Subject: Small walking robot for homes and classrooms

Hello,

We make serial bus servos and sell them to schools and hobby shops. We now want a complete product around them: a small two-legged humanoid that talks, sings, dances, makes video calls and works household appliances by infrared. We plan 12,000 a year. It is a mid-priced product, so cost matters, but it must look like a finished appliance.

It needs 17 driven axes, all with our standard servo, which you cannot change. The case is 40 x 20 mm and 29 mm thick. The output disc is 20 mm across, with four M2 threads on a 14 mm circle, and its face lies 19.5 mm from the case's middle. A plain 6 mm stub stands on the far side. The servo weighs 52 g, turns 240 degrees at 350 deg/s, and gives 1.67 N m stalled and 0.6 N m lastingly. It takes 2.2 A stalled at 7.4 V. Its plugs carry 4.7 A.

Standing with its arms down, the robot must fit our shelf box of 480 x 230 x 135 mm and weigh no more than 2.1 kg. It should stand on one leg, bend its knees by 115 degrees, lift a thigh by 80, raise its arms forward by 150 and turn its head 65 each way. Each hand holds 50 g.

It lives indoors on hard, level floors. One charge should last 0.8 hours at an average of 18 W. It charges from our 5 V, 2 A adapter with a 5.5 x 2.1 mm plug. A switch on the back must stop all motion, whatever the software does.

Our repair benches must be able to change any servo with hand tools.

Materials, processes and suppliers are yours to propose.

Regards,
Product manager, servo division

**Design reasoning**

**What one leg has to hold**

The servo is fixed, so its lasting 0.6 N m sets the body's size. The worst steady case is standing on one leg, where the hip roll servo holds the body up sideways. At the brief's limit of 2.1 kg, with 0.1 kg in the hands and the hip 31 mm off the middle, that is 2.2 x 9.81 x 0.031 = 0.67 N m: too much. I therefore set a mass budget of 1.85 kg, which gives 1.95 x 9.81 x 0.031 = 0.59 N m. The 17 servos take 884 g of it and the battery 95 g. The design is still over this budget: its drawn parts come to 1.95 kg, and leads and the boards' components bring that to about 2.0. The hip then needs 2.1 x 9.81 x 0.031 = 0.64 N m, which the servo gives only briefly.

The hips cannot go much closer together. A leg is 25 mm from its middle to its side, so at 31 mm only 12 mm remain between the knees.

In a deep squat on both feet the knee stands at most 60 x sin 70° = 56 mm ahead of the ankle. Half the weight on that lever asks for 1.05 x 9.81 x 0.056 = 0.58 N m. On one leg it would be twice that, which the servo gives only briefly.

**Seventeen axes**

Each leg gets five: hip roll, hip pitch, knee, ankle pitch and ankle roll. Each arm gets shoulder pitch, shoulder roll and elbow. The last turns the neck. From hip to ankle is 194 mm, and the hip rolls 10° inward, which moves the body by 194 x sin 10° = 34 mm. That is enough to bring its middle over one ankle.

**Metal carries, plastic covers**

Hanging each link on the output disc alone would be simplest. But 21 N at 19.5 mm from the disc tilts the servo's bearing with 0.41 N m at every leg joint. So a U-shaped fork straddles the servo. On the far side it is screwed to an idler disc that turns on the stub. Only the neck and the shoulder pitch are overhung, as they carry just a head and an arm.

The fork could be part of the moulded shell. At stall, one cheek twists the base strip. In ABS kept to 20 MPa the strip would have to be 3.5 mm thick, and would still twist about 2.5 times as far as aluminium of 1.52 mm. I choose 5052-H32 sheet, 1.52 thick and 21 wide. The shear at stall is 1,670 / (21 x 1.52² / 3) = 103 MPa, close to the sheet's yield in shear of about 110. At the lasting torque it is 37. The sum leaves out the holes and the eye in the base; the stress there has to be worked out, and the sheet thickened if it yields. Sheet of 1.2 mm would reach 166 MPa at stall.

A robot has 14 forks, 168,000 a year, so they are stamped and bent. One die makes all three kinds, with inserts for the holes in the base. Milling them would waste most of each block. The idler discs are die-cast in A380, then drilled and tapped.

**Hips and ankles: two forks crossed**

Two servos cannot share one spot, so the roll and pitch axes cannot meet. I set two forks back to back and crosswise, which puts the axes 41.5 mm apart. Four steel clinch standoffs in one fork pass through the cover's 1.5 mm web, and screws draw the other fork onto their ends. The joint is metal on metal and does not depend on plastic that creeps.

**A short thigh**

With its two servos tail to tail, the thigh would need at least 60 mm between axes. I lay the knee servo across, under the hip servo's tail, and turn both by 22.5°. The axes are then 51 mm apart, with 7.1 mm between the cases for ribs and one screw.

**Shells**

At 12,000 a year the shells are injection moulded, mostly with 2 mm walls and draft on the main faces. ABS serves for most. The shoulder, hip and ankle covers, the shins and the torso's two frame plates are PC-ABS, which is tougher. Arms, thighs and shins are pairs of halves closed round their servos. The servos' own threads take the screws, so few bosses are needed.

In the torso, two plates clamp the hip and shoulder servos between them, and the hip servos' 29 mm cases serve as spacers. Chest and back are screwed to these plates. The head is a 90 mm ball, split at its middle so that eyes and ears are trapped in the seam.

**Reaching the ranges**

The shoulder pitch runs from 60° back to 175° forward, 235 of the servo's 240°. Its disc is therefore set on the spline with the servo's centre at the middle of that range. The 25 teeth and four holes allow steps of 3.6°, so the error stays under 1.8°, within the 2.5° to spare at each end.

The thigh lifts to 90°. There it passes under the hip fork's bend, which has an inside radius of 3 mm, with about 0.4 mm by estimate. 

**Power and leads**

All five servos of a leg on one lead could draw 11 A through a 4.7 A plug. I allow two servos to a lead, 4.4 A stalled. That makes eleven leads: three to each leg, two to each arm and one to the neck. At the hips, knees, ankles and elbows they run through lined eyes in the forks' bases, 8.6 x 5.8 mm inside, which pass a plug of 7.8 x 4.5, with a loop of slack at each.

A bought two-cell pack of 7.4 V and 2.2 Ah lies in the back behind a screwed door. It holds 16.3 Wh. The rear switch cuts the servos' supply transistor directly. It sits in a well, with the rocker 0.7 mm below the surface, so that lying on its back does not work it. Its lead has a two-pole plug, and the charge lead a five-pole one with three empty poles: if two like plugs were swapped, the robot would not start. Three poles would match the servos' plugs on the same board, and four the main board's. The touch screen, camera, loudspeakers, aerials and phone module are bought too.

**Building and mending it**

The front frame takes the motion board, the hip and shoulder servos and the main board. Legs, arms and head follow, and their servos' leads are plugged in from behind while the motion board lies open. The rear frame goes on next. It ends above the hip forks, so it comes off again with the limbs in place. Chest, back, battery and door close the body.

**Check against the brief**

- Box: met. 430 high, 207 wide over the shoulders, 118 deep over the soles, against 480, 230 and 135.
- Mass: 2.0 kg by estimate, against 2.1; to be weighed.
- 17 axes with the given servo: met.
- Walking and dancing on hard, level floors: not shown. Gait, balance and the servos' heat have to be worked out, then tried on such floors.
- Talk, song, video calls and infrared: loudspeakers, microphone, camera, screen and infrared board are fitted, though its emitters are not in the model yet; to be tested.
- One leg: missed as a lasting stance, as it asks for 0.64 N m and the servo lastingly gives 0.6. The robot has to lose 0.15 kg to come down to my budget and 0.59 N m. Where to save it has to be worked out, and the model does not have it yet. Even then the margin is thin and has to be tested warm.
- Ranges: knee 132° (115 asked), arms 175° (150), head 75° each way (65): met. Thigh 90° (80): to be tested, because of the 0.4 mm.
- 50 g in each hand: the arm lifts it, as the load adds only 0.05 x 9.81 x 0.131 = 0.06 N m at the shoulder. To use up the rest of the lasting 0.6, the arm itself would have to weigh 0.7 kg at mid-length. The fixed hand cannot close, so its hold is to be tested.
- Run time: 16.3 / 18 = 0.9 h if a new pack is emptied fully. The 0.8 h take 88% of it, a thin margin; to be tested.
- Adapter: the plug fits; charging is to be tested.
- Stop: the switch acts without the controller; to be tested. Stopping all motion is missed, as the body then sags: the joints need something that holds them without power.
- Servo changes: met with hand tools, as screws hold the servos and their covers, and the servos' leads are plugged in. The stick-on glides have 6 mm holes over the foot cover's screws, as whole ones would have to be torn off and replaced each time that cover comes off.
- Homes and classrooms: missed, as the joints can pinch a child's finger.
- Cost: not costed.

The joints are open and can pinch a finger, which I do not accept among children. Before release the covers must keep fingers out of the gaps beside the forks, and their shape has to be worked out over each joint's whole range. Where limbs must still fold together, neither the servos nor the sagging body may press hard enough to injure a child's finger. The safe force, and what keeps a body without power below it, have to be worked out too. The model still lacks both of these safeguards.

Some weak spots stay open. There are no brakes, so the robot sags when switched off. A hard stall brings the forks close to yield, or past it at their holes, and bends the two posts that carry each shoulder's fork; both have to be tested. Before that I have to work out the posts' stress, and make them thicker if it is past yield. The phone module's pin-out still has to be confirmed with its supplier.

design.py (build123d, millimetres) builds the pieces and their assembly, and ends with product, the parts list, where each made piece names the folder of its shop programs. Its other words: bodies: what moves as one, the first standing still; joins: how the copies of a body hold; joints: a tree, each at 0 in the pose drawn; flexible: thin and springy; cables: drawn only; order: each copy with the way it comes from, and how far; show: about six seconds of the product at work; yearly: how many are made in a year; spec: the ratings, loads, sizes and flows of such a product; drives: what moves each axis; tools: tool points with their payload; balances: it walks, flies, swims or balances. Part 1 of 3:

FILE: design.py
"""A 17-axis servo humanoid. Stamped aluminium forks carry the joints; moulded ABS shells house the servos and cover the forks."""

import math
from functools import cache

from build123d import *


# Mouldings
WALL, DRAFT, CORE_DRAFT = 2, 1, 0.6
RIB, PLAY, SEAT = 1.2, 0.1, 0.1
M2_HOLE, M2_CLOSE, M2_HEAD_HOLE = 2.4, 2.2, 4.3
SEAM = (0.6, 0.3)  # width and depth of a moulded line
FLOOR = 1.6  # under a screw head in a well
SKIRT = 1  # a well's rim that centres the boss of the other half
TORSO_PLAY = 0.2  # round the bosses of the torso's shells in those rims, which stand far apart
LIP, LIP_FROM, LIP_TO = 1.6, 1.02, 1.96  # a tongue on one shell's rim, in a rebate of the other: its height, and how far its faces lie under the outside
TAPPING = {2.2: dict(head=4.6, clear=2.4, pilot=1.7, boss=4.6), 2.9: dict(head=6, clear=3.2, pilot=2.3, boss=5.8)}

# Bus servo of the standard 40 x 20 size: z is the output axis, the tail points to +x
SERVO_R, SERVO_TAIL, SERVO_HALF = 10, 30, 14.5
HORN_D, HORN_T, HORN_PCD, HORN_FACE = 20, 3.5, 14, 19.5
SPLINE_D, STUB_D, STUB_END = 5.9, 6, 17.3  # 25-tooth output spline and idler stub
# Its motor, 14 x 22, stands at x = 15.5; the side sockets lie ahead of it, on the driver board under the potentiometer, and the tail socket behind it
SOCKET_AT, SOCKET_Z, SOCKET_W, SOCKET_H, SOCKET_DEEP = 4, -6.5, 8, 4.6, 7  # for latching three-pole plugs of 2 mm pitch, 4.7 A a contact, which end flush with the case
SIDE_HOLES, FACE_HOLES, NOSE_HOLES, SERVO_HOLE_DEEP = (4, 25), ((26, 6), (26, -6)), ((10.5, 7.5), (10.5, -7.5)), 5  # M2
TAIL_PITCH = 12.5  # a square of four M2 holes in the tail
TAIL_HOLES = [(i * TAIL_PITCH / 2, j * TAIL_PITCH / 2) for i in (1, -1) for j in (1, -1)]
IDLER_T, IDLER_HUB, IDLER_PLAY, IDLER_BORE = 3.9, 0.5, 0.3, 6.2
IDLER_LEAD_IN, IDLER_FLATS = 0.5, 18.6  # a jig holds the disc by its flats, in line with the fork's holes
HORN_HOLES, SLANTED_HOLES = ([(HORN_PCD / 2 * math.cos(math.radians(a)), HORN_PCD / 2 * math.sin(math.radians(a))) for a in range(first, 360, 90)] for first in (0, 45))
HOUSING = SERVO_HALF + WALL
HORN_PASS = HORN_D + 0.5

# Fork bracket: z is the joint's axis, the base lies toward +x
SHEET, FORK_W, REACH = 1.52, 21, 18.5
BEND_R = 3  # inside; the raised thigh passes under the hip fork's bend
FORK_EYE, FORK_HOLE, BASE_HOLES, HUB_HOLES = 6, 2.2, TAIL_HOLES, SLANTED_HOLES[0::2]
SUNK_D, SUNK_PROUD = 4.2, 0.1  # the screws in a fork's base are countersunk, clear of the leads that run over them
CLINCH_D, CLINCH_LONG = 3.2, 3  # self-clinching M2 standoffs in one fork of a cross; the other fork is screwed onto their ends
STANDOFF_FLATS, STANDOFF_ROOM, STANDOFF_STUD, STANDOFF_DEEP = 4, 5, 3, 4  # M2; they tie a single fork to a servo's tail or horn
LEAD_EYE, LEAD_EYE_R, EYE_SLANT = (8.6, 5.8), 1, 45  # passes a three-pole plug of 7.8 x 4.5 beside another lead; slanted, so that two crossed forks share it
LINING, BUSH_FLANGE, BUSH_LIP = 1.1, (0.9, 1.4), (0.5, 0.6)  # plastic lines each eye; how far flange and lip overhang
BASE_EYE = (LEAD_EYE[0] + 2 * LINING, LEAD_EYE[1] + 2 * LINING)
FORK_OUT, FORK_BASE = HORN_FACE + SHEET, REACH + SHEET
CHEEK_IN, CHEEK_OUT, DISH_DEEP = FORK_OUT + PLAY, 25, 0.4

# Links
ANKLE_Z, SHIN, THIGH, UPPER_ARM, HAND_END = 22, 60, 51, 62, 90
CROSS_GAP = CLINCH_LONG - SHEET
CROSS = 2 * FORK_BASE + CROSS_GAP
HIP_X, HIP_Z = 31, ANKLE_Z + 2 * CROSS + SHIN + THIGH
SHOULDER_X, SHOULDER_Z, HEAD_Z, HEAD_R = 84, 308, 385, 45
SHOULDER_HORN, NECK_HORN, HIP_TILT = 54, 328, 12  # horn faces and the hip servos' lean

# Shoulder cover and cross cover
SHOULDER_R, SHOULDER_W, SHOULDER_WEB, HUB_D, HUB_LEAD = 19.5, 35, 3.4, 26.4, 12
HUB_THROAT = (5.2, 8.6)  # clear beside the fork's base, for a plug of 4.5 x 7.8
ROLL_R, ROLL_OUT, PITCH_R, ARCH_W, ARCH_UP, CROSS_LEDGE, PITCH_DISH = 13.5, 24, 15, 35, 4, 3.5, 21

# Arm: x outward, y up, z along the roll axis. An outline is a row of circles (x, y, r); r < 0 is hollow
ARM_R = 15.5
UPPER_PLAN = [(0, 0, ARM_R), (0, -UPPER_ARM, 16)]
UPPER_FLARE, UPPER_SCREWS = (-21, -42), ((-11, -34), (11, -34))
UPPER_SEAT = 11.6  # the heads of those screws bear here, behind the elbow's standoffs
FOREARM_PLAN = [(0, 0, ARM_R), (0, -50, 16)]
WRIST, WRIST_GAP, WRIST_SCREW = 32.4, 1.2, (0, -41)
TENON_W, TENON_HALF, TENON_END, WRIST_LAND = 19, 5, 54, 13  # the forearm's tenon in the hand, and the land that the hand bears on
HAND_WALL, KNUCKLE = 1.7, -71
HAND_RIB, HAND_PEGS, PEG_D, PEG_LONG = -50.5, ((9, -80), (12.5, -58)), 2, 4  # the rib that grips the tenon's end, and the pegs between the halves
LEAD_ROOM = 4  # between a side socket and the wall, and on round the servo's nose: the lead leaves its plug in a bend of three diameters
NOSE_NOTCH = (12, 3)  # width and half height; the arm's leads leave each housing under its fork, not beside the idler
HAND_ROWS = [(-30, -15.3, 15.3, 16.4, 4.4), (-40, -16.2, 16.4, 16.9, 5), (-50, -17.2, 18, 17.3, 5.6), (-60, -17.2, 18.8, 17, 5.8), (-70, -16.5, 17.6, 16, 5.4), (-80, -16, 14.2, 14.6, 4.6), (-HAND_END, -16, 9, 12.5, 3.4)]  # y, x0, x1, half depth, edge radius
GRIP = [(0, -68.5, 9.5), (-26, -67, 4), (-26, -100, 4), (-1.5, -100, 4)]
THUMB, THUMB_HALF = [(-9, -57, 7), (-11, -75, 4)], 9.5

# Thigh and shin: x backward, y up, z along the pitch axes
THIGH_TILT, THIGH_FRONT, THIGH_UNDER, KNEE_R = 22.5, 12.5, 12.6, 15
LEAD_NOTCH, LEAD_SLIT = 3, 0.8  # half heights of a notch for leads, and of the slit through which the shin's lead is pressed into the thigh
SHIN_PLAN = [(0, 0, 19), (-30, -9.5, -10), (-26, -23.8, 4.5), (-16.5, -27, 12), (-23, -47.5, -9.5), (-5.5, -SHIN - 5.5, 8), (5.5, -SHIN - 5.5, 8), (33.5, -25, -20)]
SHIN_FLARE, SHIN_SCREW, SHIN_JOINT = (-44, -26), (-17.5, -28), 11
KNEE_DISH = [(0, 0, 13.5), (-11, -20, 3.5)]  # the sunk panel that runs down the cheek

# Foot: the left one, x outward, z up from the floor
FOOT_BOX, FOOT_N, FOOT_TOP = (-23, 55, -67, 49), 4.2, 43
FOOT_LEAN, FOOT_LEVELS = (26, 28, 46, 24), ((0, 0), (0.26, 0.05), (0.52, 0.19), (0.76, 0.44), (0.91, 0.7), (1, 1))  # how far each side leans in; height and share of that
WELL_X, WELL_Y = 33, 27  # the open top
PAD_T, SOLE_TOP, SOLE_LIP, SOLE_RIM, SOLE_BEVEL = 1, 9, 1.2, 2.6, 1.5
FOOT_SCREWS, FOOT_JOINT = ((0, -46), (32, -46), (16, 35.5)), 19
PAD_SIZE, PAD_R, PAD_PLACES = (52, 20), 6, ((16, -48), (16, 33))  # glides, on which the feet slide to change stance
PAD_HOLE = 6  # in the glides, over the foot cover's screws

# Torso: x to the robot's left, y up, z forward
TORSO_SIDE = [(0, 194), (17, 196.5), (32, 204), (43, 216), (47, 232), (48, 250), (50.5, 266), (55, 281), (58.8, 295), (59.5, 308), (58.8, 320), (54.5, 329), (43, 334), (27, 338.4), (13, 339), (0, 339)]
CHEST_FACE = [(0, 250), (7, 250.5), (13, 252), (18, 255), (21, 260), (22.5, 266), (23.5, 273), (24.5, 280), (25, 286), (24.5, 291), (23, 295), (20, 298), (16, 299.5), (11, 300.5), (5.5, 301), (0, 301)]
BACK_FACE = [(0, 218), (10, 218.5), (20, 221), (28, 228), (33, 239), (36, 252), (38, 266), (39.5, 279), (40, 290), (39, 298), (36.5, 304), (32, 308), (25, 310.5), (17, 311.5), (8, 312), (0, 312)]
CHEST_DEEP, BACK_DEEP, TORSO_N = 45, 41, 2.6
ARCH_TOP, ARCH_HALF, NECK_D = 246, 26.5, 34
BELLY, BELLY_DEEP = (262, 51), 0.7  # centre and radius of the crease under the oval window
NECK_LUG, NECK_STOP = (3, 19.3), 85  # width and radius of the lug behind the neck, and the angle at which it meets the chest's rim
SCREEN_Z, GLASS, GLASS_T, PANEL, BEZEL, BEZEL_FACE = 276, (68, 46), 1.1, (60, 42.6, 3.6), 3.5, 49
NECKLINE, NECKLINE_DEEP = [(-7, 324, 12), (7, 324, 12), (28, 352, 8), (-28, 352, 8)], 1.5
DOME_Z, DOME_D, DOME_RING, DOME_SEAT, MIC_Z, MIC_SEAT = 324, 10, 12.4, 26, 308, 41.5
SENSOR_BOARD, SENSOR_SCREWS = (22.6, 10, 1), ((-8.8, DOME_Z), (8.8, DOME_Z))
OVAL_Z, OVAL, OVAL_SEAT, OVAL_FACE = 234, (16.5, 7), 39, 44
IR_BOARD, IR_SCREWS, IR_SEAT = (52, 12), ((-22.5, OVAL_Z), (22.5, OVAL_Z)), 33
CHEST_SCREWS = ((-16, 323.5, 22), (16, 323.5, 22), (-10, 246, 27), (10, 246, 27))  # x, y and where the boss ends
BACK_SCREWS, BACK_JOINT = ((-28, 252), (28, 252), (-25, 303), (25, 303)), 27
MAIN_BOARD, MAIN_Z, MAIN_HOLES, MAIN_SEAT = (80, 48), 276, (36, 20.5), 22
PORT_BOARD, PORT_Z, PORT_HOLES, PORT_SEAT, PORT_WINDOW = (38, 16.4), 283.5, 16.4, 8, (26.6, 14.4)  # SIM holder and USB socket, under the battery
AERIAL, AERIAL_AT = (40, 7, 0.2), (26, 309.5, 21)
LINK_SLOT, LINK_Z = (16, 7), 286  # the way of two plugs through the front frame
FLOOR_Z, FLOOR_HALF, FLOOR_NOTCH = 228, 17.7, (6.6, 10)  # the floor between the hip servos; each notch passes a plug beside another lead
PLUG_WELL, HAND_NOTCH = (12, 231, 270), (21.5, 256.5, 277)  # in the rear frame, by x and from y to y: where the battery's plugs lie, and the fingers' way to those of switch and jack
TORSO_LIPS = (((40, 270), (70, 270), 43), ((26, 334), (52, 334), 18))  # the stretches of each side's seam that have a lip: from, to and width
LIP_RIBS = (TORSO_SIDE[6], TORSO_SIDE[7], TORSO_SIDE[12])  # these back the lip
MOTION_BOARD, MOTION_Z, MOTION_HOLES, MOTION_SEAT = (82, 27), 263, 34.5, 10
TAIL_WIRE_PITCH, TAIL_WIRE_HOLE = 4.8, 1.6  # where the battery's tail is soldered into it
BATTERY, BATTERY_Z, BAY_PLAY, BAY_END = (35, 62, 20), 259, 0.9, HOUSING + PLAY
DOOR, DOOR_T, DOOR_SUNK, DOOR_SCREWS = (42, 80), 2, 0.9, 35.6
FOAM, FOAM_R = (26, 50, 5), 3  # soft, 4 kPa when squeezed to 3.6
JACK_AT, SWITCH_AT, SWITCH_BODY = (30.5, 280), (-31, 271), (12.7, 19)
SWITCH_WELL, SWITCH_SUNK = (17, 23), 5.8  # keeps the rocker below the back
WIRE_D, FINE_WIRE_D, PACK_WIRE_D, COAX_D = 1, 0.8, 2, 1.13  # thin-walled 22 AWG for the servos and 24 AWG in PH plugs; 28 AWG in SH plugs; 18 AWG

# Head: about the ball's centre, the face toward -y
EAR_OPEN, EAR_FACE, EAR_DISC, EAR_GROOVE, EAR_SLOTS, EAR_LAP, SPEAKER_SEAT = 28.4, 45.8, 16, 18.2, 24, 30.3, 39.5
EYE_TURN, EYE_UP, EYE_D, PUPIL_D, EYE_BACK, EYE_FLANGE = 29.5, 2, 27.4, 19, 35, 30
CAMERA_UP, CAMERA_HOLE, CAMERA, CAMERA_DEEP, LENS = 28.5, 9.4, 8.5, 4.4, (6.4, 3.5)
LENS_AT, CAMERA_TILT = 30, 15  # the lens's front lies in the window's hollow and looks up at a face
SEAM_TURN = 33  # bearing of the line under each eye
MOUTH_DOWN, MOUTH, CROWN_WINDOW = 20, (6.8, 2.4), (18, 10)
HEAD_LIPS = (((-6.5, -42), (6.5, -42), 10), ((5, 40), (26, 40), 20), ((-26, 40), (-5, 40), 20))  # as on the torso
HOOK_W, HOOK_T, HOOK_BARB, HOOK_NOSE = 5.4, 1.8, 0.7, 1.25  # the crown's face snaps into the top of the mouth's opening
HOOK_ROOM = 0.25  # between the barb and the edge of that opening, with the crown seated
HEAD_SCREWS, HEAD_JOINT = ((-16, 29), (16, 29)), 8
SHELF_SCREWS, SHELF_TOP, HEAD_BOARD, HEAD_BOARD_Y = ((-17, -12), (17, -12)), 22, (42, 26), -3
NECK_FLOOR, LOOM_AT, LOOM_SLOT, LOOM_TURN = 3.5, 12.4, 4.2, NECK_STOP + 3
BOARD_T, EYE_BOARD_T, BOARD_R = 1.6, 1, 2

POSE = {"neck": -59, "left shoulder pitch": 160, "left shoulder roll": 83, "left elbow": -72, "right shoulder pitch": 160, "right shoulder roll": 110, "right elbow": -31, "left hip roll": 0, "left hip pitch": 68, "left knee": 130, "right hip roll": 53, "right hip pitch": 17, "right knee": 13}
RANGES = {"neck": (-75, 75), "shoulder pitch": (-60, 175), "shoulder roll": (0, 170), "elbow": (-95, 95), "hip roll": (-10, 60), "hip pitch": (-45, 90), "knee": (0, 132), "ankle pitch": (-60, 70), "ankle roll": (-12, 55)}
SIDES = {"left": 1, "right": -1}


# ---------------------------------------------------------------- forms that the mouldings share


def outline(circles, inset=0, z=0):
    """The band drawn anticlockwise round a row of circles, moved in by inset."""
    rims = [(Vector(x, y, z), r - inset) for x, y, r in circles]
    normals = []
    for (a, ra), (b, rb) in zip(rims, rims[1:] + rims[:1]):
        normals.append(math.atan2(b.Y - a.Y, b.X - a.X) - math.acos((ra - rb) / (b - a).length))
    edges = []
    for k, (centre, r) in enumerate(rims):
        start, end = normals[k - 1], normals[k]
        sweep = (end - start) % math.tau if circles[k][2] > 0 else -((start - end) % math.tau)
        arc = [centre + Vector(math.cos(t), math.sin(t)) * r for t in (start, start + sweep / 2, end)]
        onward, r_onward = rims[(k + 1) % len(rims)]
        edges += [Edge.make_three_point_arc(*arc), Edge.make_line(arc[2], onward + Vector(math.cos(end), math.sin(end)) * r_onward)]
    return Wire(edges)


def oblong(x0, x1, y0, y1, r):
    return [(x0 + r, y0 + r, r), (x1 - r, y0 + r, r), (x1 - r, y1 - r, r), (x0 + r, y1 - r, r)]


def centred(size, r, y=0, x=0):
    return oblong(x - size[0] / 2, x + size[0] / 2, y - size[1] / 2, y + size[1] / 2, r)


def slab(circles, z0, z1, inset=0, draft=DRAFT, edge=0):
    """A drafted block, widest at z0, with its edge at z1 rounded."""
    lean = abs(z1 - z0) * math.tan(math.radians(draft))
    if draft:
        block = Solid.make_loft([outline(circles, inset, z0), outline(circles, inset + lean, z1)], ruled=True)
    else:
        block = Solid.extrude(Face(outline(circles, inset, z0)), (0, 0, z1 - z0))
    return block.fillet(edge, block.edges().filter_by_position(Axis.Z, z1 - 0.01, z1 + 0.01)) if edge else block


def oval(radii, z0, z1, grow=0, at=(0, 0), draft=DRAFT):
    """A drafted elliptical block, widest at z0."""
    lean = abs(z1 - z0) * math.tan(math.radians(draft))
    return Solid.make_loft([Wire([Edge.make_ellipse(radii[0] + g, radii[1] + g, Plane((*at, z)))]) for z, g in ((z0, grow), (z1, grow - lean))], ruled=True)


def post(at, root, tip, d, draft=CORE_DRAFT):
    """A round post or core pin, d across at its tip."""
    foot = Plane((at[0], at[1], root), x_dir=(0.8, 0.6, 0), z_dir=(0, 0, tip - root))
    if not draft:
        return Solid.make_cylinder(d / 2, abs(tip - root), foot)
    return Solid.make_cone(d / 2 + abs(tip - root) * math.tan(math.radians(draft)), d / 2, abs(tip - root), foot)


def rib(a, b, root, tip, t=RIB, draft=CORE_DRAFT):
    """A drafted wall from a to b, t thick at its tip."""
    along = (Vector(*b) - Vector(*a)).normalized()
    across, ends = Vector(-along.Y, along.X), []
    for z, more in ((root, abs(tip - root) * math.tan(math.radians(draft))), (tip, 0)):
        p, q, half = Vector(*a, z) - along * more, Vector(*b, z) + along * more, across * (t / 2 + more)
        ends.append([p - half, q - half, q + half, p + half])
    sides = [[ends[0][k - 1], ends[0][k], ends[1][k], ends[1][k - 1]] for k in range(4)]
    return Solid(Shell([Face(Wire.make_polygon(corners)) for corners in ends + sides])).fix()


def ball(r):
    """The head's ball, with its poles in the ear openings and its seam behind."""
    return Solid.make_sphere(r, Plane((0, 0, 0), x_dir=(0, 0.8, -0.6), z_dir=(1, 0, 0)))


def turned(points):
    return Solid.revolve(Face(Wire.make_polygon([(r, 0, z) for r, z in points])), 360, Axis.Z)


def well(at, mouth, joint, d=2.2, skirt=SKIRT, floor=FLOOR, wall=RIB, play=PLAY):
    """A screw well from its mouth down to the joint: the tube, and what is cored out of it."""
    size, way = TAPPING[d], math.copysign(1, joint - mouth)
    cores = [post(at, mouth - way, joint - way * floor, size["head"]), post(at, joint - way * (floor + 1), joint + way * 0.5, size["clear"], 0)]
    if skirt:
        cores.append(post(at, joint + way * (skirt + 1), joint, size["boss"] + 2 * play))
    return post(at, mouth, joint + way * skirt, size["head"] + 2 * wall), cores


def boss(at, root, joint, deep, d=2.2):
    """A screw boss from its root to the joint, and its pilot hole."""
    way, taper = math.copysign(1, root - joint), deep * math.tan(math.radians(CORE_DRAFT))
    return post(at, root, joint, TAPPING[d]["boss"]), [post(at, joint - way, joint + way * deep, TAPPING[d]["pilot"] - 1.4 * taper)]


def tubes(features):
    return [tube for tube, _ in features]


def cores(features):
    return [core for _, several in features for core in several]


def within(solids, body):
    return [piece for solid in solids for piece in (solid & body).solids()]


def band(rim, inset, z0, z1, way=1):
    """What lies inside rim(inset, z) between two heights; it narrows toward z1, or widens."""
    lean = way * abs(z1 - z0) * math.tan(math.radians(CORE_DRAFT))
    return Solid.make_loft([rim(inset, z0), rim(inset + lean, z1)], ruled=True)


def lip(rim, inner=LIP_TO + 0.01, root=0.2):
    """The tongue under a shell's rim; root: how far it runs up into the wall."""
    return band(rim, LIP_FROM, root, -LIP).cut(band(rim, inner, root + 0.8, -LIP - 1, -1))


def rebate(rim):
    """The room of that tongue in the other shell."""
    return band(rim, LIP_FROM - PLAY, -1, LIP + 2 * PLAY)


def stretches(places, root, tip, more=0):
    """Blocks that pick out the parts of a seam that have a lip; more lengthens them for the rebate."""
    ends = [(Vector(*a), Vector(*b), (Vector(*b) - Vector(*a)).normalized() * more, wide + 2 * more) for a, b, wide in places]
    return [rib(tuple(a - on)[:2], tuple(b + on)[:2], root, tip, wide, 3) for a, b, on, wide in ends]


def creases(solid):
    """The sharp edges above a half shell's rim."""
    faces = {}
    for face in solid.faces():
        for edge in face.edges():
            faces.setdefault(edge, []).append(face)
    return [e for e, (f, g) in faces.items() if (e @ 0.5).Z > 1 and f.normal_at(e @ 0.5).dot(g.normal_at(e @ 0.5)) < 0.9]


def flared(plan, flare, inset, edge=3):
    """Half a link that widens from the servo's housing to the cheek of a fork; flare: where the step starts and ends along y."""
    narrow, wide = flare
    way, rise = math.copysign(1, wide - narrow), CHEEK_OUT - HOUSING
    r = 0.9 * ((wide - narrow) ** 2 + rise**2) / (4 * rise)
    side = [(narrow - way * 90, HOUSING - 5, 5), (narrow, HOUSING + r, -r), (wide, CHEEK_OUT - r, r), (wide + way * 90, CHEEK_OUT - 5, 5), (wide + way * 90, -30, 5), (narrow - way * 90, -30, 5)]
    body = (slab(plan, 0, CHEEK_OUT + 2, inset) & Plane.YZ * slab(side[:: -int(way)], -60, 60, inset, draft=0)).solid()
    return body.fillet(edge - inset, creases(body))


def cradle(servo, tip=9):
    """Four ribs that locate a servo by its sides."""
    side = SERVO_R + SEAT
    return [servo * rib((x, s * side), (x, s * (side + 6)), CHEEK_OUT, tip) for x in (10, 25) for s in (1, -1)]


def lead_notch(servo, side, plug):
    """The opening in the rim at a servo's side socket; in the half on the idler's side it passes the plug."""
    high = SOCKET_H / 2 - SOCKET_Z + 3 * PLAY if plug else LEAD_NOTCH
    return servo * rib((SOCKET_AT, side * (SERVO_R + 0.2)), (SOCKET_AT, side * (SERVO_R + 8)), -LIP - 1, high, SOCKET_W + 4 * PLAY, 2)


def servo_holes(servo):
    """For the two screws that hold a housing's half on its servo; the next link's cheek hides them."""
    return [servo * post(at, SERVO_HALF - 1, HOUSING + 1, M2_HOLE, 0) for at in NOSE_HOLES]


def horn_pass(at=(0, 0)):
    return post(at, SERVO_HALF - 1, HOUSING + 1, HORN_PASS, 0)


def cheek_holes(dish=0, middle=CHEEK_IN - 0.5):
    """A cheek's middle hole and its dish. Four holes pass the heads of the screws, which bear on the fork itself."""
    holes = [post(at, CHEEK_OUT + 2, CHEEK_IN - 0.5, M2_HEAD_HOLE) for at in HORN_HOLES] + [post((0, 0), CHEEK_OUT + 2, middle, 4 - 2 * PLAY)]
    return holes + [post((0, 0), CHEEK_OUT + 2, CHEEK_OUT - DISH_DEEP, dish, 30)] * bool(dish)


def other_half(part):
    with BuildPart() as half:
        add(part)
        mirror(about=Plane.XY, mode=Mode.REPLACE)
    return half.part


def other_hand(part):
    with BuildPart() as hand:
        add(part)
        mirror(about=Plane.YZ, mode=Mode.REPLACE)
    return hand.part


# ---------------------------------------------------------------- the joint: servo, idler and fork


def make_servo_case():
    with BuildPart() as case:
        with BuildSketch():
            add(Face(outline([(0, 0, SERVO_R), (SERVO_TAIL - 1.5, 1.5 - SERVO_R, 1.5), (SERVO_TAIL - 1.5, SERVO_R - 1.5, 1.5)])))
        extrude(amount=SERVO_HALF, both=True)
        chamfer(case.edges().filter_by(Plane.XY), 0.8)
        add([post((0, 0), 0, HORN_FACE - HORN_T - 0.2, 13, 0), post((0, 0), 0, -SERVO_HALF - 0.3, 10, 0), post((0, 0), 0, -STUB_END, STUB_D, 0)])
        add([post((0, 0), HORN_FACE, 9, SPLINE_D + PLAY, 0), post((0, 0), -STUB_END, 6.5 - STUB_END, 2.5, 0)], mode=Mode.SUBTRACT)
        with Locations((SOCKET_AT, SERVO_R, SOCKET_Z), (SOCKET_AT, -SERVO_R, SOCKET_Z), Location(Plane((SERVO_TAIL, 0, 0), x_dir=(0, 0, 1), z_dir=(0, 1, 0)))):
            Box(SOCKET_W, 2 * SOCKET_DEEP, SOCKET_H, mode=Mode.SUBTRACT)
        faces = [Pos(*at, s * SERVO_HALF) for at in FACE_HOLES + NOSE_HOLES for s in (1, -1)]
        with Locations(*faces, *[Pos(x, s * SERVO_R) * Rot(90, 0, 0) for x in SIDE_HOLES for s in (1, -1)], *[Pos(SERVO_TAIL, *at) * Rot(0, 90, 0) for at in TAIL_HOLES]):
            Cylinder(1, 2 * SERVO_HOLE_DEEP, mode=Mode.SUBTRACT)
    return case.part


def make_servo_output():
    under = HORN_FACE - HORN_T
    with BuildPart() as output:  # splined shaft, horn and the horn's centre screw
        add(turned([(0, 9.2), (SPLINE_D / 2, 9.2), (SPLINE_D / 2, under), (HORN_D / 2, under), (HORN_D / 2, HORN_FACE - 0.4), (HORN_D / 2 - 0.4, HORN_FACE), (3.2, HORN_FACE), (3.2, HORN_FACE - 2.6), (2.8, HORN_FACE - 2.6), (2.4, HORN_FACE - 1.3), (0, HORN_FACE - 1.2)]))
        with Locations(*[(*at, HORN_FACE) for at in HORN_HOLES]):
            Cylinder(1, 2 * HORN_T + 1, mode=Mode.SUBTRACT)
        with Locations((HORN_D / 2, 0, HORN_FACE)):  # the zero mark, which points to the fork's base
            Cylinder(0.6, 2 * HORN_T + 1, mode=Mode.SUBTRACT)
    return output.part


def idler_casting():
    """z = 0 is the face that the fork is screwed to; the recess takes the head of the screw that keeps the disc on its stub."""
    cored, sunk, top = IDLER_BORE / 2 - 0.25, HORN_FACE - STUB_END + IDLER_PLAY, IDLER_T + IDLER_HUB
    with BuildPart() as casting:
        with BuildSketch(Plane.XZ) as section:
            Polygon((4.9, 0), (HORN_D / 2 - IDLER_LEAD_IN, 0), (HORN_D / 2, IDLER_LEAD_IN), (HORN_D / 2 - 0.2, IDLER_T), (5.5, IDLER_T), (5, top), (cored, top), (cored - 0.25, sunk), (4.6, sunk), align=None)
            fillet(section.vertices().sort_by_distance((4.6, sunk, 0))[0], 0.8)
        revolve(axis=Axis.Z)
        flats = centred((2 * HORN_D, IDLER_FLATS), 1)
        add(slab(flats, IDLER_LEAD_IN, 2 * top, draft=3).fuse(slab(flats, IDLER_LEAD_IN, -IDLER_LEAD_IN, draft=30)), mode=Mode.INTERSECT)
    return casting.part


def make_idler_disc():
    with BuildPart() as disc:
        add(idler_casting())
        Cylinder(IDLER_BORE / 2, 4 * IDLER_T, mode=Mode.SUBTRACT)
        with Locations(*HORN_HOLES):
            Cylinder(1, 4 * IDLER_T, mode=Mode.SUBTRACT)  # M2
    return disc.part


def fork(holes, sunk=True, eye=True):
    """The three forks differ only in how their base is pierced."""
    with BuildPart() as bracket:
        with BuildSketch(Plane.XZ) as section:
            with Locations((FORK_BASE, 0)):
                Rectangle(FORK_BASE + FORK_W, 2 * FORK_OUT, align=(Align.MAX, Align.CENTER))
            fillet(section.vertices().group_by(Axis.X)[-1], BEND_R + SHEET)
            with Locations((REACH, 0)):
                RectangleRounded(4 * FORK_W, 2 * HORN_FACE, BEND_R, align=(Align.MAX, Align.CENTER), mode=Mode.SUBTRACT)
        extrude(amount=FORK_W / 2, both=True)
        with BuildSketch():
            with Locations((REACH, 0)):
                SlotCenterToCenter(2 * REACH, FORK_W)
            Circle(FORK_EYE / 2, mode=Mode.SUBTRACT)
            with Locations(*HORN_HOLES):
                Circle(FORK_HOLE / 2, mode=Mode.SUBTRACT)
        extrude(amount=CHEEK_OUT, both=True, mode=Mode.INTERSECT)
        if eye:
            with BuildSketch(Plane.YZ.offset(REACH)):
                RectangleRounded(*BASE_EYE, LEAD_EYE_R + LINING, rotation=-EYE_SLANT)
            extrude(amount=SHEET, mode=Mode.SUBTRACT)
        with Locations(*[Plane((REACH, *at), z_dir=(-1, 0, 0)) for at in holes]):
            if sunk:
                CounterSinkHole(M2_HOLE / 2, SUNK_D / 2, 2 * SHEET, 90)
            else:
                Hole(CLINCH_D / 2, 2 * SHEET)
    return bracket.part


def make_fork():
    return fork(BASE_HOLES)


def make_cross_fork():
    return fork(BASE_HOLES, sunk=False)


def make_shoulder_fork():
    return fork(HUB_HOLES, eye=False)


def lead_eye(z0, z1, grow, draft=DRAFT):
    return slab(centred(LEAD_EYE, LEAD_EYE_R), z0, z1, -grow, draft)


def make_lead_bush():
    """A grommet: z = 0 lies on the outside of a fork's base, and the lip snaps behind it."""
    with BuildPart() as bush:
        add([lead_eye(0, BUSH_FLANGE[1], LINING + BUSH_FLANGE[0]), lead_eye(-SHEET, 0, LINING, 0), lead_eye(-SHEET, -SHEET - BUSH_LIP[1], LINING + BUSH_LIP[0], 45)])
        add(lead_eye(-4, 4, 0, 0), mode=Mode.SUBTRACT)
    return bush.part


def fork_room():
    """The room of a fork in a cover, opening toward the cheeks' tips."""
    tip = -40
    lean = (FORK_BASE - tip) * math.tan(math.radians(0.55))
    corners = [(FORK_BASE - SHEET, s * (CHEEK_IN - SHEET), SHEET) for s in (-1, 1)] + [(tip, s * (CHEEK_IN + lean - 1), 1) for s in (1, -1)]
    return Plane.XZ * slab(corners, -40, 40, draft=0)


def hub_slots():
    """The arm's lead and its plug pass along the hub, beside the horn and the fork's base."""
    return [Plane.YZ * rib((s * (HUB_LEAD - 2.4), 0), (s * (FORK_W / 2 + HUB_THROAT[0]), 0), FORK_BASE - 1, SHOULDER_X - SHOULDER_HORN + 2, HUB_THROAT[1]) for s in (1, -1)]


def make_shoulder_cover():
    """In its fork's frame; the hub reaches into the torso to the pitch servo's horn, round the standoffs that carry the fork."""
    back, horn = FORK_BASE + SHOULDER_WEB, SHOULDER_X - SHOULDER_HORN
    neck = SHOULDER_W / 2
    cheek = [(0, 0, SHOULDER_R), (14.5, -neck - 4, -4), (back - 3.6, 3.6 - neck, 3.6), (back - 3.6, neck - 3.6, 3.6), (14.5, neck + 4, -4)]
    with BuildPart() as cover:
        add(slab(cheek, 0, CHEEK_OUT, draft=CORE_DRAFT, edge=3))
        add(turned([(0, CHEEK_OUT - 1), (15, CHEEK_OUT - 1), (14, CHEEK_OUT + 0.3), (0, CHEEK_OUT + 0.5)]))
        add(cheek_holes(), mode=Mode.SUBTRACT)
        mirror(about=Plane.XY)
        add(fork_room(), mode=Mode.SUBTRACT)
        add(Plane.YZ * post((0, 0), back - 1, horn + 1, HUB_D - 0.2))
        add([Plane.YZ * c for c in (post((0, 0), FORK_BASE - 1, horn - WALL, HUB_D - 4.2), post((0, 0), horn + 2, horn, HORN_D + 2 * PLAY), *[post(at, horn - 3, horn + 1, d, 0) for at, d in zip(SLANTED_HOLES, (STANDOFF_ROOM, M2_HOLE) * 2)])], mode=Mode.SUBTRACT)
        add(hub_slots(), mode=Mode.SUBTRACT)
    return cover.part


ROLL_SIDE = Location(Plane((0, 0, CROSS / 2), x_dir=(0, 0, -1), z_dir=(0, -1, 0)))
PITCH_SIDE = Location(Plane((0, 0, -CROSS / 2), x_dir=(0, 0, 1), z_dir=(1, 0, 0)))


def cross_cheek(circles, outer, edge):
    """One cheek in its fork's frame, thinning from the web to the tip."""
    root = Pos(CROSS / 2, 0, outer)
    return root * Rot(0, -0.7, 0) * root.inverse() * slab(circles, CHEEK_IN - 1, outer, draft=0, edge=edge)


def cross_arches():
    """The roll cheeks are arched over the link that swings under them."""
    return [rib((0, s * (FORK_W / 2 + 3)), (0, s * 30), -10, ARCH_UP, ARCH_W) for s in (1, -1)]


def make_cross_cover():
    """Hip and ankle: a web between two crossed forks, roll cheeks up and pitch cheeks down. The standoffs pass through the web and take the screws' force."""
    mid, wide, deep = CROSS / 2, CHEEK_OUT - 0.3, ROLL_OUT - 0.3
    roll = [(0, 0, ROLL_R), (3.5, -24.5, -10), (mid - 2, 3 - wide, 3), (mid - 2, wide - 3, 3), (3.5, 24.5, -10)]
    pitch = [(0, 0, PITCH_R), (5.5, -28, -12), (mid + CROSS_LEDGE - 3.5, 3.5 - deep, 3.5), (mid + CROSS_LEDGE - 3.5, deep - 3.5, 3.5), (5.5, 28, -12)]
    with BuildPart() as cover:
        for frame, circles, outer, edge, dish in ((ROLL_SIDE, roll, ROLL_OUT, 1.5, 0), (PITCH_SIDE, pitch, CHEEK_OUT + 0.2, 2.6, PITCH_DISH)):
            cheek = frame * cross_cheek(circles, outer, edge).cut(fork_room(), *cheek_holes(dish)).cut(Solid.make_box(40, 80, 40, Plane((-10, -40, CHEEK_IN - 40))))
            add([cheek, Rot(0, 0, 180) * cheek])
        add(slab(centred((2 * CHEEK_IN + 2, 2 * CHEEK_IN + 2), 2), -CROSS_GAP / 2, CROSS_GAP / 2, draft=0))
        add(cross_arches(), mode=Mode.SUBTRACT)
        add([Rot(0, 0, EYE_SLANT) * lead_eye(0, s * (CROSS_GAP / 2 + SHEET), LINING - PLAY) for s in (1, -1)])  # lines both eyes and keys the forks
        add([*[Rot(0, 0, EYE_SLANT) * lead_eye(s * 3, 0, 0.05) for s in (1, -1)], *[post(at, -2, 2, CLINCH_D + 2 * PLAY, 0) for at in BASE_HOLES]], mode=Mode.SUBTRACT)
    return cover.part


# ---------------------------------------------------------------- arm

TAIL_DOWN = Rot(0, 0, -90)


def fork_gap(base, way):
    """Where a fork lies between the cheeks of a link: its base is at y = base, its cheeks point the way of y given."""
    return rib((0, base + way * 0.05), (0, base + way * 60), -1, CHEEK_IN, 100)


def end_wall(base, way):
    return rib((-50, base - way * 0.8), (50, base - way * 0.8), CHEEK_OUT, -1, 1.7).cut(Solid.make_box(200, 200, 10, Plane((-100, -150, CHEEK_OUT - 1))))


def end_wall_gap(base):
    """The notch in an end wall for the standoffs, and for the bush between them."""
    half = (TAIL_PITCH + STANDOFF_ROOM) / 2
    return rib((0, base - WALL), (0, base + WALL), -1, half, 2 * half)


def fork_pilot(at):
    """A cheek's spigot in the eye of its fork."""
    return post(at, CHEEK_OUT - 1, HORN_FACE + 0.3, FORK_EYE - 2 * PLAY)


def lead_room():
    wide, low = SERVO_R + LEAD_ROOM + PLAY, 1 - SOCKET_AT - SOCKET_W / 2 - 1
    return slab([(0, 0, wide), (1.1 - wide, low, 1), (wide - 1.1, low, 1)], -1, SOCKET_H / 2 - SOCKET_Z, draft=CORE_DRAFT)


def nose_notch():
    return rib((0, SERVO_R + 0.2), (0, SERVO_R + 8), -1, NOSE_NOTCH[1], NOSE_NOTCH[0], 3)


@cache
def upper_arm_body(inset):
    return flared(UPPER_PLAN, UPPER_FLARE, inset)


def upper_arm_openings():
    base = FORK_BASE - UPPER_ARM
    return [fork_gap(base, -1), end_wall_gap(base), nose_notch()]


def upper_arm_half(screws):
    with BuildPart() as half:
        add(upper_arm_body(0))
        add([upper_arm_body(WALL), lead_room()], mode=Mode.SUBTRACT)
        ties = [rib((x, y), (1.5 * x, y), CHEEK_OUT, 0, 3) for x, y in UPPER_SCREWS]
        add(within([end_wall(FORK_BASE - UPPER_ARM, -1), *cradle(TAIL_DOWN), *tubes(screws), *ties], upper_arm_body(WALL / 2)))
        add([*upper_arm_openings(), horn_pass(), *servo_holes(TAIL_DOWN), *cores(screws)], mode=Mode.SUBTRACT)
        add(fork_pilot((0, -UPPER_ARM)))
        add(post((0, -UPPER_ARM), HORN_FACE, CHEEK_OUT - WALL, FORK_EYE - 2.6), mode=Mode.SUBTRACT)
    return half.part


def make_upper_arm_front():
    return upper_arm_half([boss(at, CHEEK_OUT, 0, 19) for at in UPPER_SCREWS])


def make_upper_arm_back():
    """Each well goes on as a slim tube, beside the standoffs, to the front's boss."""
    wells = [well(at, CHEEK_OUT, UPPER_SEAT - FLOOR, skirt=0) for at in UPPER_SCREWS]
    sleeves = [(post(at, UPPER_SEAT, 0, TAPPING[2.2]["boss"]), [post(at, -1, UPPER_SEAT - FLOOR, TAPPING[2.2]["clear"])]) for at in UPPER_SCREWS]
    return other_half(upper_arm_half(wells + sleeves))


@cache
def forearm_body(inset):
    arm = slab(FOREARM_PLAN, 0, HOUSING - inset, inset, edge=4 - inset) & slab(oblong(-40, 40, -WRIST, 40, 5), 0, CHEEK_OUT, inset)
    tenon = slab(oblong(-TENON_W / 2, TENON_W / 2, -TENON_END, -SERVO_TAIL + 5, 3), 0, TENON_HALF - 0.8 * inset, 0.8 * inset)
    land = slab(oblong(-WRIST_LAND, WRIST_LAND, PLAY - WRIST - WRIST_GAP, -SERVO_TAIL + 5, 3), 0, WRIST_LAND - inset, inset)
    return arm.solid().fuse(land, tenon).solid()


def make_forearm_half():
    """Serves as front and as back."""
    with BuildPart() as half:
        add(forearm_body(0))
        add([forearm_body(WALL), lead_room()], mode=Mode.SUBTRACT)
        add([*within(cradle(TAIL_DOWN), forearm_body(WALL / 2)), post(WRIST_SCREW, TENON_HALF - 1, 0, 5.4)])
        add([nose_notch(), horn_pass(), *servo_holes(TAIL_DOWN), post(WRIST_SCREW, -1, TENON_HALF + 1, TAPPING[2.2]["clear"], 0)], mode=Mode.SUBTRACT)
    return half.part


@cache
def hand_body(inset):
    """The left hand's front half: a palm lofted along the arm, the grip cut out of it, and the thumb."""
    sections, lean = [], math.tan(math.radians(1.5))
    for y, x0, x1, high, r in HAND_ROWS:
        corners = [(x0 + 2, -6, 2), (x1 - 2, -6, 2), (x1 - r - lean * high, high - r, r), (x0 + r + lean * high, high - r, r)]
        sections.append(Plane.XZ.offset(-y) * outline(corners, inset))
    ends = slab(oblong(-40, 40, -HAND_END + 0.2 + 2 * inset, -WRIST - WRIST_GAP, 5), 0, CHEEK_OUT, inset)
    palm = (Solid.make_loft(sections) & ends).solid().cut(slab(GRIP, CHEEK_OUT, -1, -inset))
    return max(palm.solids(), key=lambda s: s.volume).fuse(slab(THUMB, 0, THUMB_HALF - inset, inset, edge=3 - inset)).solid()


def hand_opening():
    return rib((0, -WRIST + 2), (0, HAND_RIB - RIB), -1, TENON_HALF, TENON_W + PLAY)


def hand_half(screw, pegs):
    """The tenon bears at the wrist and on a rib at its end; two pegs keep the halves in line."""
    with BuildPart() as half:
        add(hand_body(0))
        add([hand_body(HAND_WALL), rib((11, KNUCKLE), (25, KNUCKLE), -1, CHEEK_OUT, SEAM[0], 0).cut(hand_body(SEAM[1]))], mode=Mode.SUBTRACT)
        add(within([screw[0], rib((-20, HAND_RIB), (20, HAND_RIB), CHEEK_OUT, 2, 1), *[post(at, CHEEK_OUT, 0, PEG_D + 2) for at in HAND_PEGS]], hand_body(HAND_WALL / 2)))
        if pegs:
            add([post(at, 1, -PEG_LONG, PEG_D - PLAY) for at in HAND_PEGS])
        else:
            add([post(at, -1, 2.5 * PEG_LONG, PEG_D - PLAY) for at in HAND_PEGS], mode=Mode.SUBTRACT)
        add([hand_opening(), *screw[1]], mode=Mode.SUBTRACT)
    return half.part


def make_left_hand_front():
    return hand_half(well(WRIST_SCREW, CHEEK_OUT, TENON_HALF, skirt=0), pegs=True)


def make_left_hand_back():
    return other_half(hand_half(boss(WRIST_SCREW, CHEEK_OUT, TENON_HALF, 10), pegs=False))


def make_right_hand_front():
    return other_hand(make_left_hand_front())


def make_right_hand_back():
    return other_hand(make_left_hand_back())


# ---------------------------------------------------------------- leg

HIP_SERVO = Rot(0, 0, -90 - THIGH_TILT)
KNEE_SERVO = Pos(0, -THIGH) * Rot(0, 0, 180 - THIGH_TILT)
ANKLE_SERVO = Pos(0, -SHIN) * Rot(0, 0, 90)


def spot(place, x, y):
    p = (place * Pos(x, y)).position
    return p.X, p.Y


KNEECAP = SERVO_TAIL + WALL + 0.6
THIGH_PLAN = [(*spot(HIP_SERVO, 0, 14 - THIGH_FRONT), 14), (*spot(KNEE_SERVO, KNEECAP - 3.5, THIGH_UNDER - 3.5), 3.5), (*spot(KNEE_SERVO, 9.3, THIGH_UNDER + 2), -2), (0, -THIGH, KNEE_R), (*spot(HIP_SERVO, 25.5, 20.3), -6)]
THIGH_SCREWS = [spot(servo, *at) for servo in (HIP_SERVO, KNEE_SERVO) for at in FACE_HOLES + NOSE_HOLES]
THIGH_GAP = THIGH * math.cos(math.radians(THIGH_TILT)) - SERVO_TAIL - SERVO_R  # between the hip servo's tail and the knee servo's side
THIGH_TIE = (26, -SERVO_R - THIGH_GAP / 2)  # the screw that joins the halves, in the knee servo's frame


@cache
def thigh_body(inset):
    return slab(THIGH_PLAN, 0, HOUSING - inset, inset, edge=max(2 - inset, 0.4))


def thigh_rim(inset, z):
    return outline(THIGH_PLAN, inset, z)


def thigh_openings(plug):
    slit = HIP_SERVO * rib((SOCKET_AT, SERVO_R + 4.5), (SERVO_TAIL + 2, SERVO_R + 4.5), -LIP - 1, LEAD_SLIT, 8.5, 3)
    return [lead_notch(HIP_SERVO, 1, plug), slit, KNEE_SERVO * rib((-3, -KNEE_R), (8, -KNEE_R), -LIP - 1, LEAD_NOTCH, 8.5, 3)]

def thigh_ribs(tip=9):
    """Each servo lies between ribs on all four sides; two of them bridge the gap between the servos."""
    near, far, nose, tail = -SERVO_R - SEAT, SEAT - SERVO_R - THIGH_GAP, -SERVO_R - 2 * SEAT, SERVO_TAIL + SEAT
    knee = [((x, near), (x, far)) for x in (12.5, THIGH_TIE[0])] + [((tail, y), (tail + 3, y)) for y in (6, -6)] + [((nose, 0), (nose - 6, 0))]
    ribs = [KNEE_SERVO * rib(a, b, CHEEK_OUT, tip) for a, b in knee] + [HIP_SERVO * rib((nose, 0), (nose - 6, 0), CHEEK_OUT, tip)]
    return [*cradle(HIP_SERVO), *cradle(KNEE_SERVO)[0::2], *ribs, KNEE_SERVO * rib(THIGH_TIE, (KNEECAP, THIGH_TIE[1]), CHEEK_OUT, LIP + 1, 3)]


def thigh_half(screw, plug):
    """The left half has the lip, the right one the rebate and the notch for the plug."""
    with BuildPart() as half:
        add([thigh_body(0)] if plug else [thigh_body(0), lip(thigh_rim)])
        add([thigh_body(WALL), rebate(thigh_rim)] if plug else thigh_body(WALL), mode=Mode.SUBTRACT)
        add(within(thigh_ribs(), thigh_body(WALL / 2)))
        add(screw[0])
        add([*thigh_openings(plug), horn_pass(), horn_pass((0, -THIGH)), *screw[1], *[post(at, SERVO_HALF - 1, HOUSING + 1, M2_CLOSE, 0) for at in THIGH_SCREWS]], mode=Mode.SUBTRACT)
    return half.part


def make_thigh_left():
    return thigh_half(boss(spot(KNEE_SERVO, *THIGH_TIE), SERVO_HALF + 1, 0, 13), plug=False)


def make_thigh_right():
    return other_half(thigh_half(well(spot(KNEE_SERVO, *THIGH_TIE), SERVO_HALF + 1, 0, wall=1.05), plug=True))


@cache
def shin_body(inset):
    return flared(SHIN_PLAN, SHIN_FLARE, inset)


def shin_openings(plug):
    return [fork_gap(-FORK_BASE, 1), end_wall_gap(-FORK_BASE), *[lead_notch(ANKLE_SERVO, -1, plug)] * plug]


SHIN_TAIL_SCREW = spot(ANKLE_SERVO, *FACE_HOLES[1])


def shin_half(screw, plug):
    """Three screws hold it on its servo, one joins it to the other half, and its cheek's pilot stands in the knee fork."""
    (x, y), screws = SHIN_TAIL_SCREW, [screw, well(SHIN_TAIL_SCREW, CHEEK_OUT, SERVO_HALF, skirt=0, floor=WALL)]
    with BuildPart() as half:
        add(shin_body(0))
        add(shin_body(WALL), mode=Mode.SUBTRACT)
        add(within([end_wall(-FORK_BASE, 1), *cradle(ANKLE_SERVO), post((0, 0), CHEEK_OUT, CHEEK_IN - 1, FORK_W), rib((x, y - 0.6), (x + 10, y - 0.6), CHEEK_OUT, SERVO_HALF + 0.5, 3)], shin_body(WALL / 2)))
        add([t.cut(Solid.make_box(100, 200, 40, Plane((-50, -100, 0))) - shin_body(WALL / 2)) for t in tubes(screws)])
        add(shin_openings(plug), mode=Mode.SUBTRACT)
        add(fork_pilot((0, 0)))
        add([horn_pass((0, -SHIN)), *servo_holes(ANKLE_SERVO), *cheek_holes(middle=HORN_FACE), slab(KNEE_DISH, CHEEK_OUT + 1, CHEEK_OUT - DISH_DEEP, -0.8, 30), *cores(screws)], mode=Mode.SUBTRACT)
    return half.part


def make_shin_left():
    return shin_half(boss(SHIN_SCREW, CHEEK_OUT, SHIN_JOINT, 12), plug=False)


def make_shin_right():
    return other_half(shin_half(well(SHIN_SCREW, CHEEK_OUT, -SHIN_JOINT), plug=True))


def footprint(z, inset=0, share=0):
    x0, x1, y0, y1 = (edge + way * (inset + share * lean) for edge, way, lean in zip(FOOT_BOX, (1, -1, 1, -1), FOOT_LEAN))
    points = []
    for k in range(32):
        c, s = math.cos(k * math.tau / 32), math.sin(k * math.tau / 32)
        full = (abs(c) ** (n := FOOT_N - 1.2 * share) + abs(s) ** n) ** (-1 / n)
        points.append(((x0 + x1) / 2 - (x1 - x0) / 2 * full * c, (y0 + y1) / 2 - (y1 - y0) / 2 * full * s, z))
    return Wire([Edge.make_spline(points, periodic=True, parameters=list(range(33)))])


def foot_opening(grow=0):
    return slab(oblong(-60, WELL_X, -WELL_Y, WELL_Y, 3), FOOT_TOP + 2, SOLE_TOP - 2, -grow - 0.6)


@cache
def foot_body(inset):
    dome = Solid.make_loft([footprint(SOLE_TOP + high * (FOOT_TOP - SOLE_TOP - inset), inset, share) for high, share in FOOT_LEVELS])
    return dome.cut(foot_opening(inset)).solid()


def make_left_foot_cover():
    screws = [boss(at, FOOT_TOP, FOOT_JOINT, 11) for at in FOOT_SCREWS]
    with BuildPart() as cover:
        add(foot_body(0))
        add(foot_body(WALL), mode=Mode.SUBTRACT)
        add(within(tubes(screws), foot_body(WALL / 2)))
        add(cores(screws), mode=Mode.SUBTRACT)
    return cover.part


def make_right_foot_cover():
    return other_hand(make_left_foot_cover())


def sole_wells():
    return [well(at, PAD_T, FOOT_JOINT) for at in FOOT_SCREWS] + [well((x, 0), PAD_T, ANKLE_Z - SERVO_R, skirt=0, floor=WALL) for x in SIDE_HOLES]


def make_left_sole():
    floor, under, side = PAD_T + WALL, ANKLE_Z - SERVO_R, SERVO_HALF + PLAY + 0.15
    with BuildPart() as sole:
        add(Solid.make_loft([footprint(PAD_T, 0.6 - SOLE_LIP), footprint(PAD_T + 1, -SOLE_LIP + 0.15), footprint(SOLE_TOP - SOLE_BEVEL, -SOLE_LIP), footprint(SOLE_TOP, -PLAY)], ruled=True))
        add(Solid.make_loft([footprint(floor, SOLE_RIM - SOLE_LIP + 0.15), footprint(SOLE_TOP + 1, SOLE_RIM - SOLE_LIP)], ruled=True), mode=Mode.SUBTRACT)
        add([rib((x, -side - 3), (x, side + 3), floor - 1, under) for x in (15, 21)])  # the servo's cradle
        add([rib((x, s * side), (x, s * (side + 2.5)), floor - 1, under + 5, RIB - 0.2) for x in (15, 21) for s in (1, -1)])
        add([rib((-16, y), (48, y), floor - 1, SOLE_TOP - 2) for y in (-32, 29.5)] + [rib((x, -58), (x, 42), floor - 1, SOLE_TOP - 2.5) for x in (38.5, -5.5)])
        add([rib((x, -32), (x, 29.5), floor - 1, SOLE_TOP - 2.5, RIB - 0.2) for x in (15, 21)])  # tie the cradle to the cross ribs
        add(tubes(sole_wells()))
        add(cores(sole_wells()), mode=Mode.SUBTRACT)
    return sole.part


def make_right_sole():
    return other_hand(make_left_sole())


def make_sole_pad():
    with BuildPart() as pad:
        with BuildSketch():
            RectangleRounded(*PAD_SIZE, PAD_R)
            with Locations(*[(x - u, y - v) for x, y in FOOT_SCREWS for u, v in PAD_PLACES if abs(y - v) < PAD_SIZE[1] / 2]):  # one pattern serves toe and heel of both feet
                Circle(PAD_HOLE / 2, mode=Mode.SUBTRACT)
        extrude(amount=PAD_T)
    return pad.part


# ---------------------------------------------------------------- torso


def both_sides(half):
    return [Vector(x, y) for x, y in half] + [Vector(-x, y) for x, y in half[-2:0:-1]]


def torso_side(inset):
    side = both_sides(TORSO_SIDE)
    ways = [(side[(k + 1) % len(side)] - side[k]).normalized() + (side[k] - side[k - 1]).normalized() for k in range(len(side))]
    return [p + Vector(-w.Y, w.X).normalized() * inset for p, w in zip(side, ways)]


def ring(points):
    return Wire([Edge.make_spline(points, periodic=True, parameters=list(range(len(points) + 1)))])


def torso_rim(inset, z):
    return ring([p + Vector(0, 0, z) for p in torso_side(inset)])


@cache
def torso_body(back, inset):
    """Half the torso as a pillow: lofted from the outline at the parting to the flat of the chest or the back."""
    face, deep = (BACK_FACE, BACK_DEEP) if back else (CHEST_FACE, CHEST_DEEP)
    rings = []
    for high in (0, 0.2, 0.4, 0.58, 0.74, 0.86, 0.94, 0.985, 0.997):
        share = 0.04 * high + 0.96 * (1 - (1 - high**TORSO_N) ** (1 / TORSO_N)) if high < 0.99 else 1
        rings.append(ring([p + (q - p) * share + Vector(0, 0, high / 0.997 * (deep - inset)) for p, q in zip(torso_side(inset), both_sides(face))]))
    return Solid.make_loft(rings)


BOTH_LIPS = [((s * a[0], a[1]), (s * b[0], b[1]), wide) for a, b, wide in TORSO_LIPS for s in (1, -1)]


def chest_rebates():
    return within(stretches(BOTH_LIPS, -2, 2 * LIP, 0.4), rebate(torso_rim))


def lip_ribs():
    """Fingers behind the back's lip, which keep it from being pushed in."""
    ribs = []
    for k in (s * TORSO_SIDE.index(at) for at in LIP_RIBS for s in (1, -1)):
        outer, behind, inner = (tuple(torso_side(inset)[k])[:2] for inset in (0, LIP_TO + PLAY, 2 * WALL))
        ribs += [rib(outer, inner, CHEST_DEEP, LIP + 3 * PLAY), rib(behind, inner, LIP + 1, 0, RIB - 2 * PLAY)]
    return ribs


@cache
def chest_body(inset):
    """The chest with its sunk neckline, the sunk band under its belly and its raised screen surround."""
    neckline = slab(NECKLINE, CHEST_DEEP + 2, 9 - inset, -inset, draft=6).cut(torso_body(False, inset + NECKLINE_DEEP))
    band = slab(oblong(-60, 60, 180, ARCH_TOP - 9, 2), CHEST_DEEP + 2, 20, draft=0).cut(post((0, BELLY[0]), 15, CHEST_DEEP + 3, 2 * (BELLY[1] - inset - 0.6), 3), torso_body(False, inset + BELLY_DEEP))
    surround = slab(centred(GLASS, 2.5, SCREEN_Z), 28, BEZEL_FACE - 1.5 * inset, inset - BEZEL - 1.1, draft=3, edge=0 if inset else 1.5)
    return torso_body(False, inset).cut(neckline).cut(band).fuse(surround).solid()


def torso_openings(back):
    """Hip arches, shoulder collars and neck, all open to the parting; the neck's lug runs in the back's wider collar."""
    arch = Plane.YZ * slab([(150, -20, 5), (ARCH_TOP - 4.5, -20, 5), (ARCH_TOP - 9, ARCH_HALF - 9, 9), (150, ARCH_HALF - 5, 5)], -70, 70, draft=0)
    collars = [Plane.YZ * post((SHOULDER_Z, 0), s * 50, s * 70, HUB_D + 0.8, 0) for s in (1, -1)]
    return [arch, *collars, Plane.XZ * post((0, 0), -NECK_HORN - 2, -HEAD_Z, (2 * NECK_LUG[1] + 0.4 if back else NECK_D) + 0.8, 0)]


def chest_windows():
    glass = BEZEL_FACE - GLASS_T - PLAY
    return [slab(centred(GLASS, 2.5, SCREEN_Z), BEZEL_FACE + 1, glass, -0.25), slab(centred(PANEL, 0.6, SCREEN_Z), glass + 0.5, BEZEL_FACE - 4, -0.3, draft=0),
            post((0, DOME_Z), CHEST_DEEP, DOME_SEAT, DOME_D + 0.3), post((0, MIC_Z), CHEST_DEEP + 1, MIC_SEAT - 1, 1.8, 0), oval(OVAL, CHEST_DEEP + 2, OVAL_SEAT - 1, 0.25, (0, OVAL_Z))]


def make_chest():
    screws = [boss((x, y), CHEST_DEEP, z, 13 if y > SCREEN_Z else 15, 2.9) for x, y, z in CHEST_SCREWS]
    screws += [boss(at, CHEST_DEEP, IR_SEAT, 7) for at in IR_SCREWS] + [boss(at, CHEST_DEEP, DOME_SEAT, 8.5) for at in SENSOR_SCREWS]
    seats = [post((0, MIC_Z), CHEST_DEEP, MIC_SEAT - 2.5, 8.6), oval(OVAL, CHEST_DEEP, OVAL_SEAT, 1.8, (0, OVAL_Z))]
    stops = [rib((s * (NECK_LUG[1] - 0.7), NECK_HORN + 4), (s * (NECK_LUG[1] - 0.7), NECK_HORN + 12), CHEST_DEEP, 0, 1.4) for s in (1, -1)]  # of the neck's lug
    collar = post((0, DOME_Z), CHEST_DEEP, DOME_SEAT, DOME_RING, 2).cut(torso_body(False, NECKLINE_DEEP + 0.6))
    with BuildPart() as chest:
        add(chest_body(0))
        add([chest_body(WALL), collar], mode=Mode.SUBTRACT)
        add(chest_rebates(), mode=Mode.SUBTRACT)
        add(within(tubes(screws) + seats + stops, chest_body(WALL / 2)))
        add(within(lip_ribs(), chest_body(WALL / 2)))
        add([*torso_openings(False), *chest_windows(), *cores(screws), post((0, MIC_Z), MIC_SEAT - 4, MIC_SEAT, 6.2)], mode=Mode.SUBTRACT)
    return chest.part


def battery_bay(grow, z0, z1):
    return slab(centred(BATTERY, 2, BATTERY_Z), z0, z1, -grow)


def switch_well(grow, deeper=0):
    return slab(centred(SWITCH_WELL, 1, SWITCH_AT[1], SWITCH_AT[0]), BACK_DEEP + 1, BACK_DEEP - SWITCH_SUNK - deeper, -grow)


def make_back():
    """The battery's bay is walled all round, down to the rear frame."""
    screws = [well(at, BACK_DEEP + 1, BACK_JOINT, 2.9, play=TORSO_PLAY) for at in BACK_SCREWS] + [boss((0, BATTERY_Z + s * DOOR_SCREWS), BACK_DEEP, BACK_DEEP - 7, 8.5) for s in (1, -1)]
    ties = [rib((0, BATTERY_Z + s * (BATTERY[1] / 2 + 1.4)), (0, BATTERY_Z + s * DOOR_SCREWS), BACK_DEEP, BACK_DEEP - 6.9, 4.3) for s in (1, -1)]
    with BuildPart() as back:
        add(torso_body(True, 0))
        add([torso_body(True, WALL), *torso_openings(True)], mode=Mode.SUBTRACT)
        add(within(stretches(BOTH_LIPS, 1, -2 * LIP), lip(torso_rim)))
        add(within([*tubes(screws), *ties, battery_bay(BAY_PLAY + 1.4, BACK_DEEP, BAY_END), switch_well(1.4, WALL)], torso_body(True, WALL / 2)))
        add([*cores(screws), battery_bay(BAY_PLAY, BACK_DEEP + 1, BAY_END - 1), switch_well(0), slab(centred(DOOR, 4, BATTERY_Z), BACK_DEEP + 1, BACK_DEEP - DOOR_SUNK, -0.25)], mode=Mode.SUBTRACT)
        with Locations((*JACK_AT, BACK_DEEP)):
            Cylinder(4.1, 8, mode=Mode.SUBTRACT)
        with Locations((*SWITCH_AT, BACK_DEEP - SWITCH_SUNK)):
            Box(SWITCH_BODY[0] + 2 * PLAY, SWITCH_BODY[1] + 2 * PLAY, 3 * WALL, mode=Mode.SUBTRACT)
    return other_half(back.part)


def make_battery_door():
    with BuildPart() as door:
        add(slab(centred(DOOR, 4), 0, DOOR_T, edge=0.8))
        add([rib((s * (FOAM[0] / 2 + WALL), 1 - BATTERY[1] / 2), (s * (FOAM[0] / 2 + WALL), BATTERY[1] / 2 - 1), 1, -3) for s in (1, -1)])  # against the foam's push
        with Locations((0, DOOR_SCREWS), (0, -DOOR_SCREWS)):
            Cylinder(TAPPING[2.2]["clear"] / 2, 4 * DOOR_T, mode=Mode.SUBTRACT)
    return door.part


def make_battery_foam():
    with BuildPart() as foam:
        with BuildSketch():
            RectangleRounded(*FOAM[:2], FOAM_R)
        extrude(amount=FOAM[2])
    return foam.part
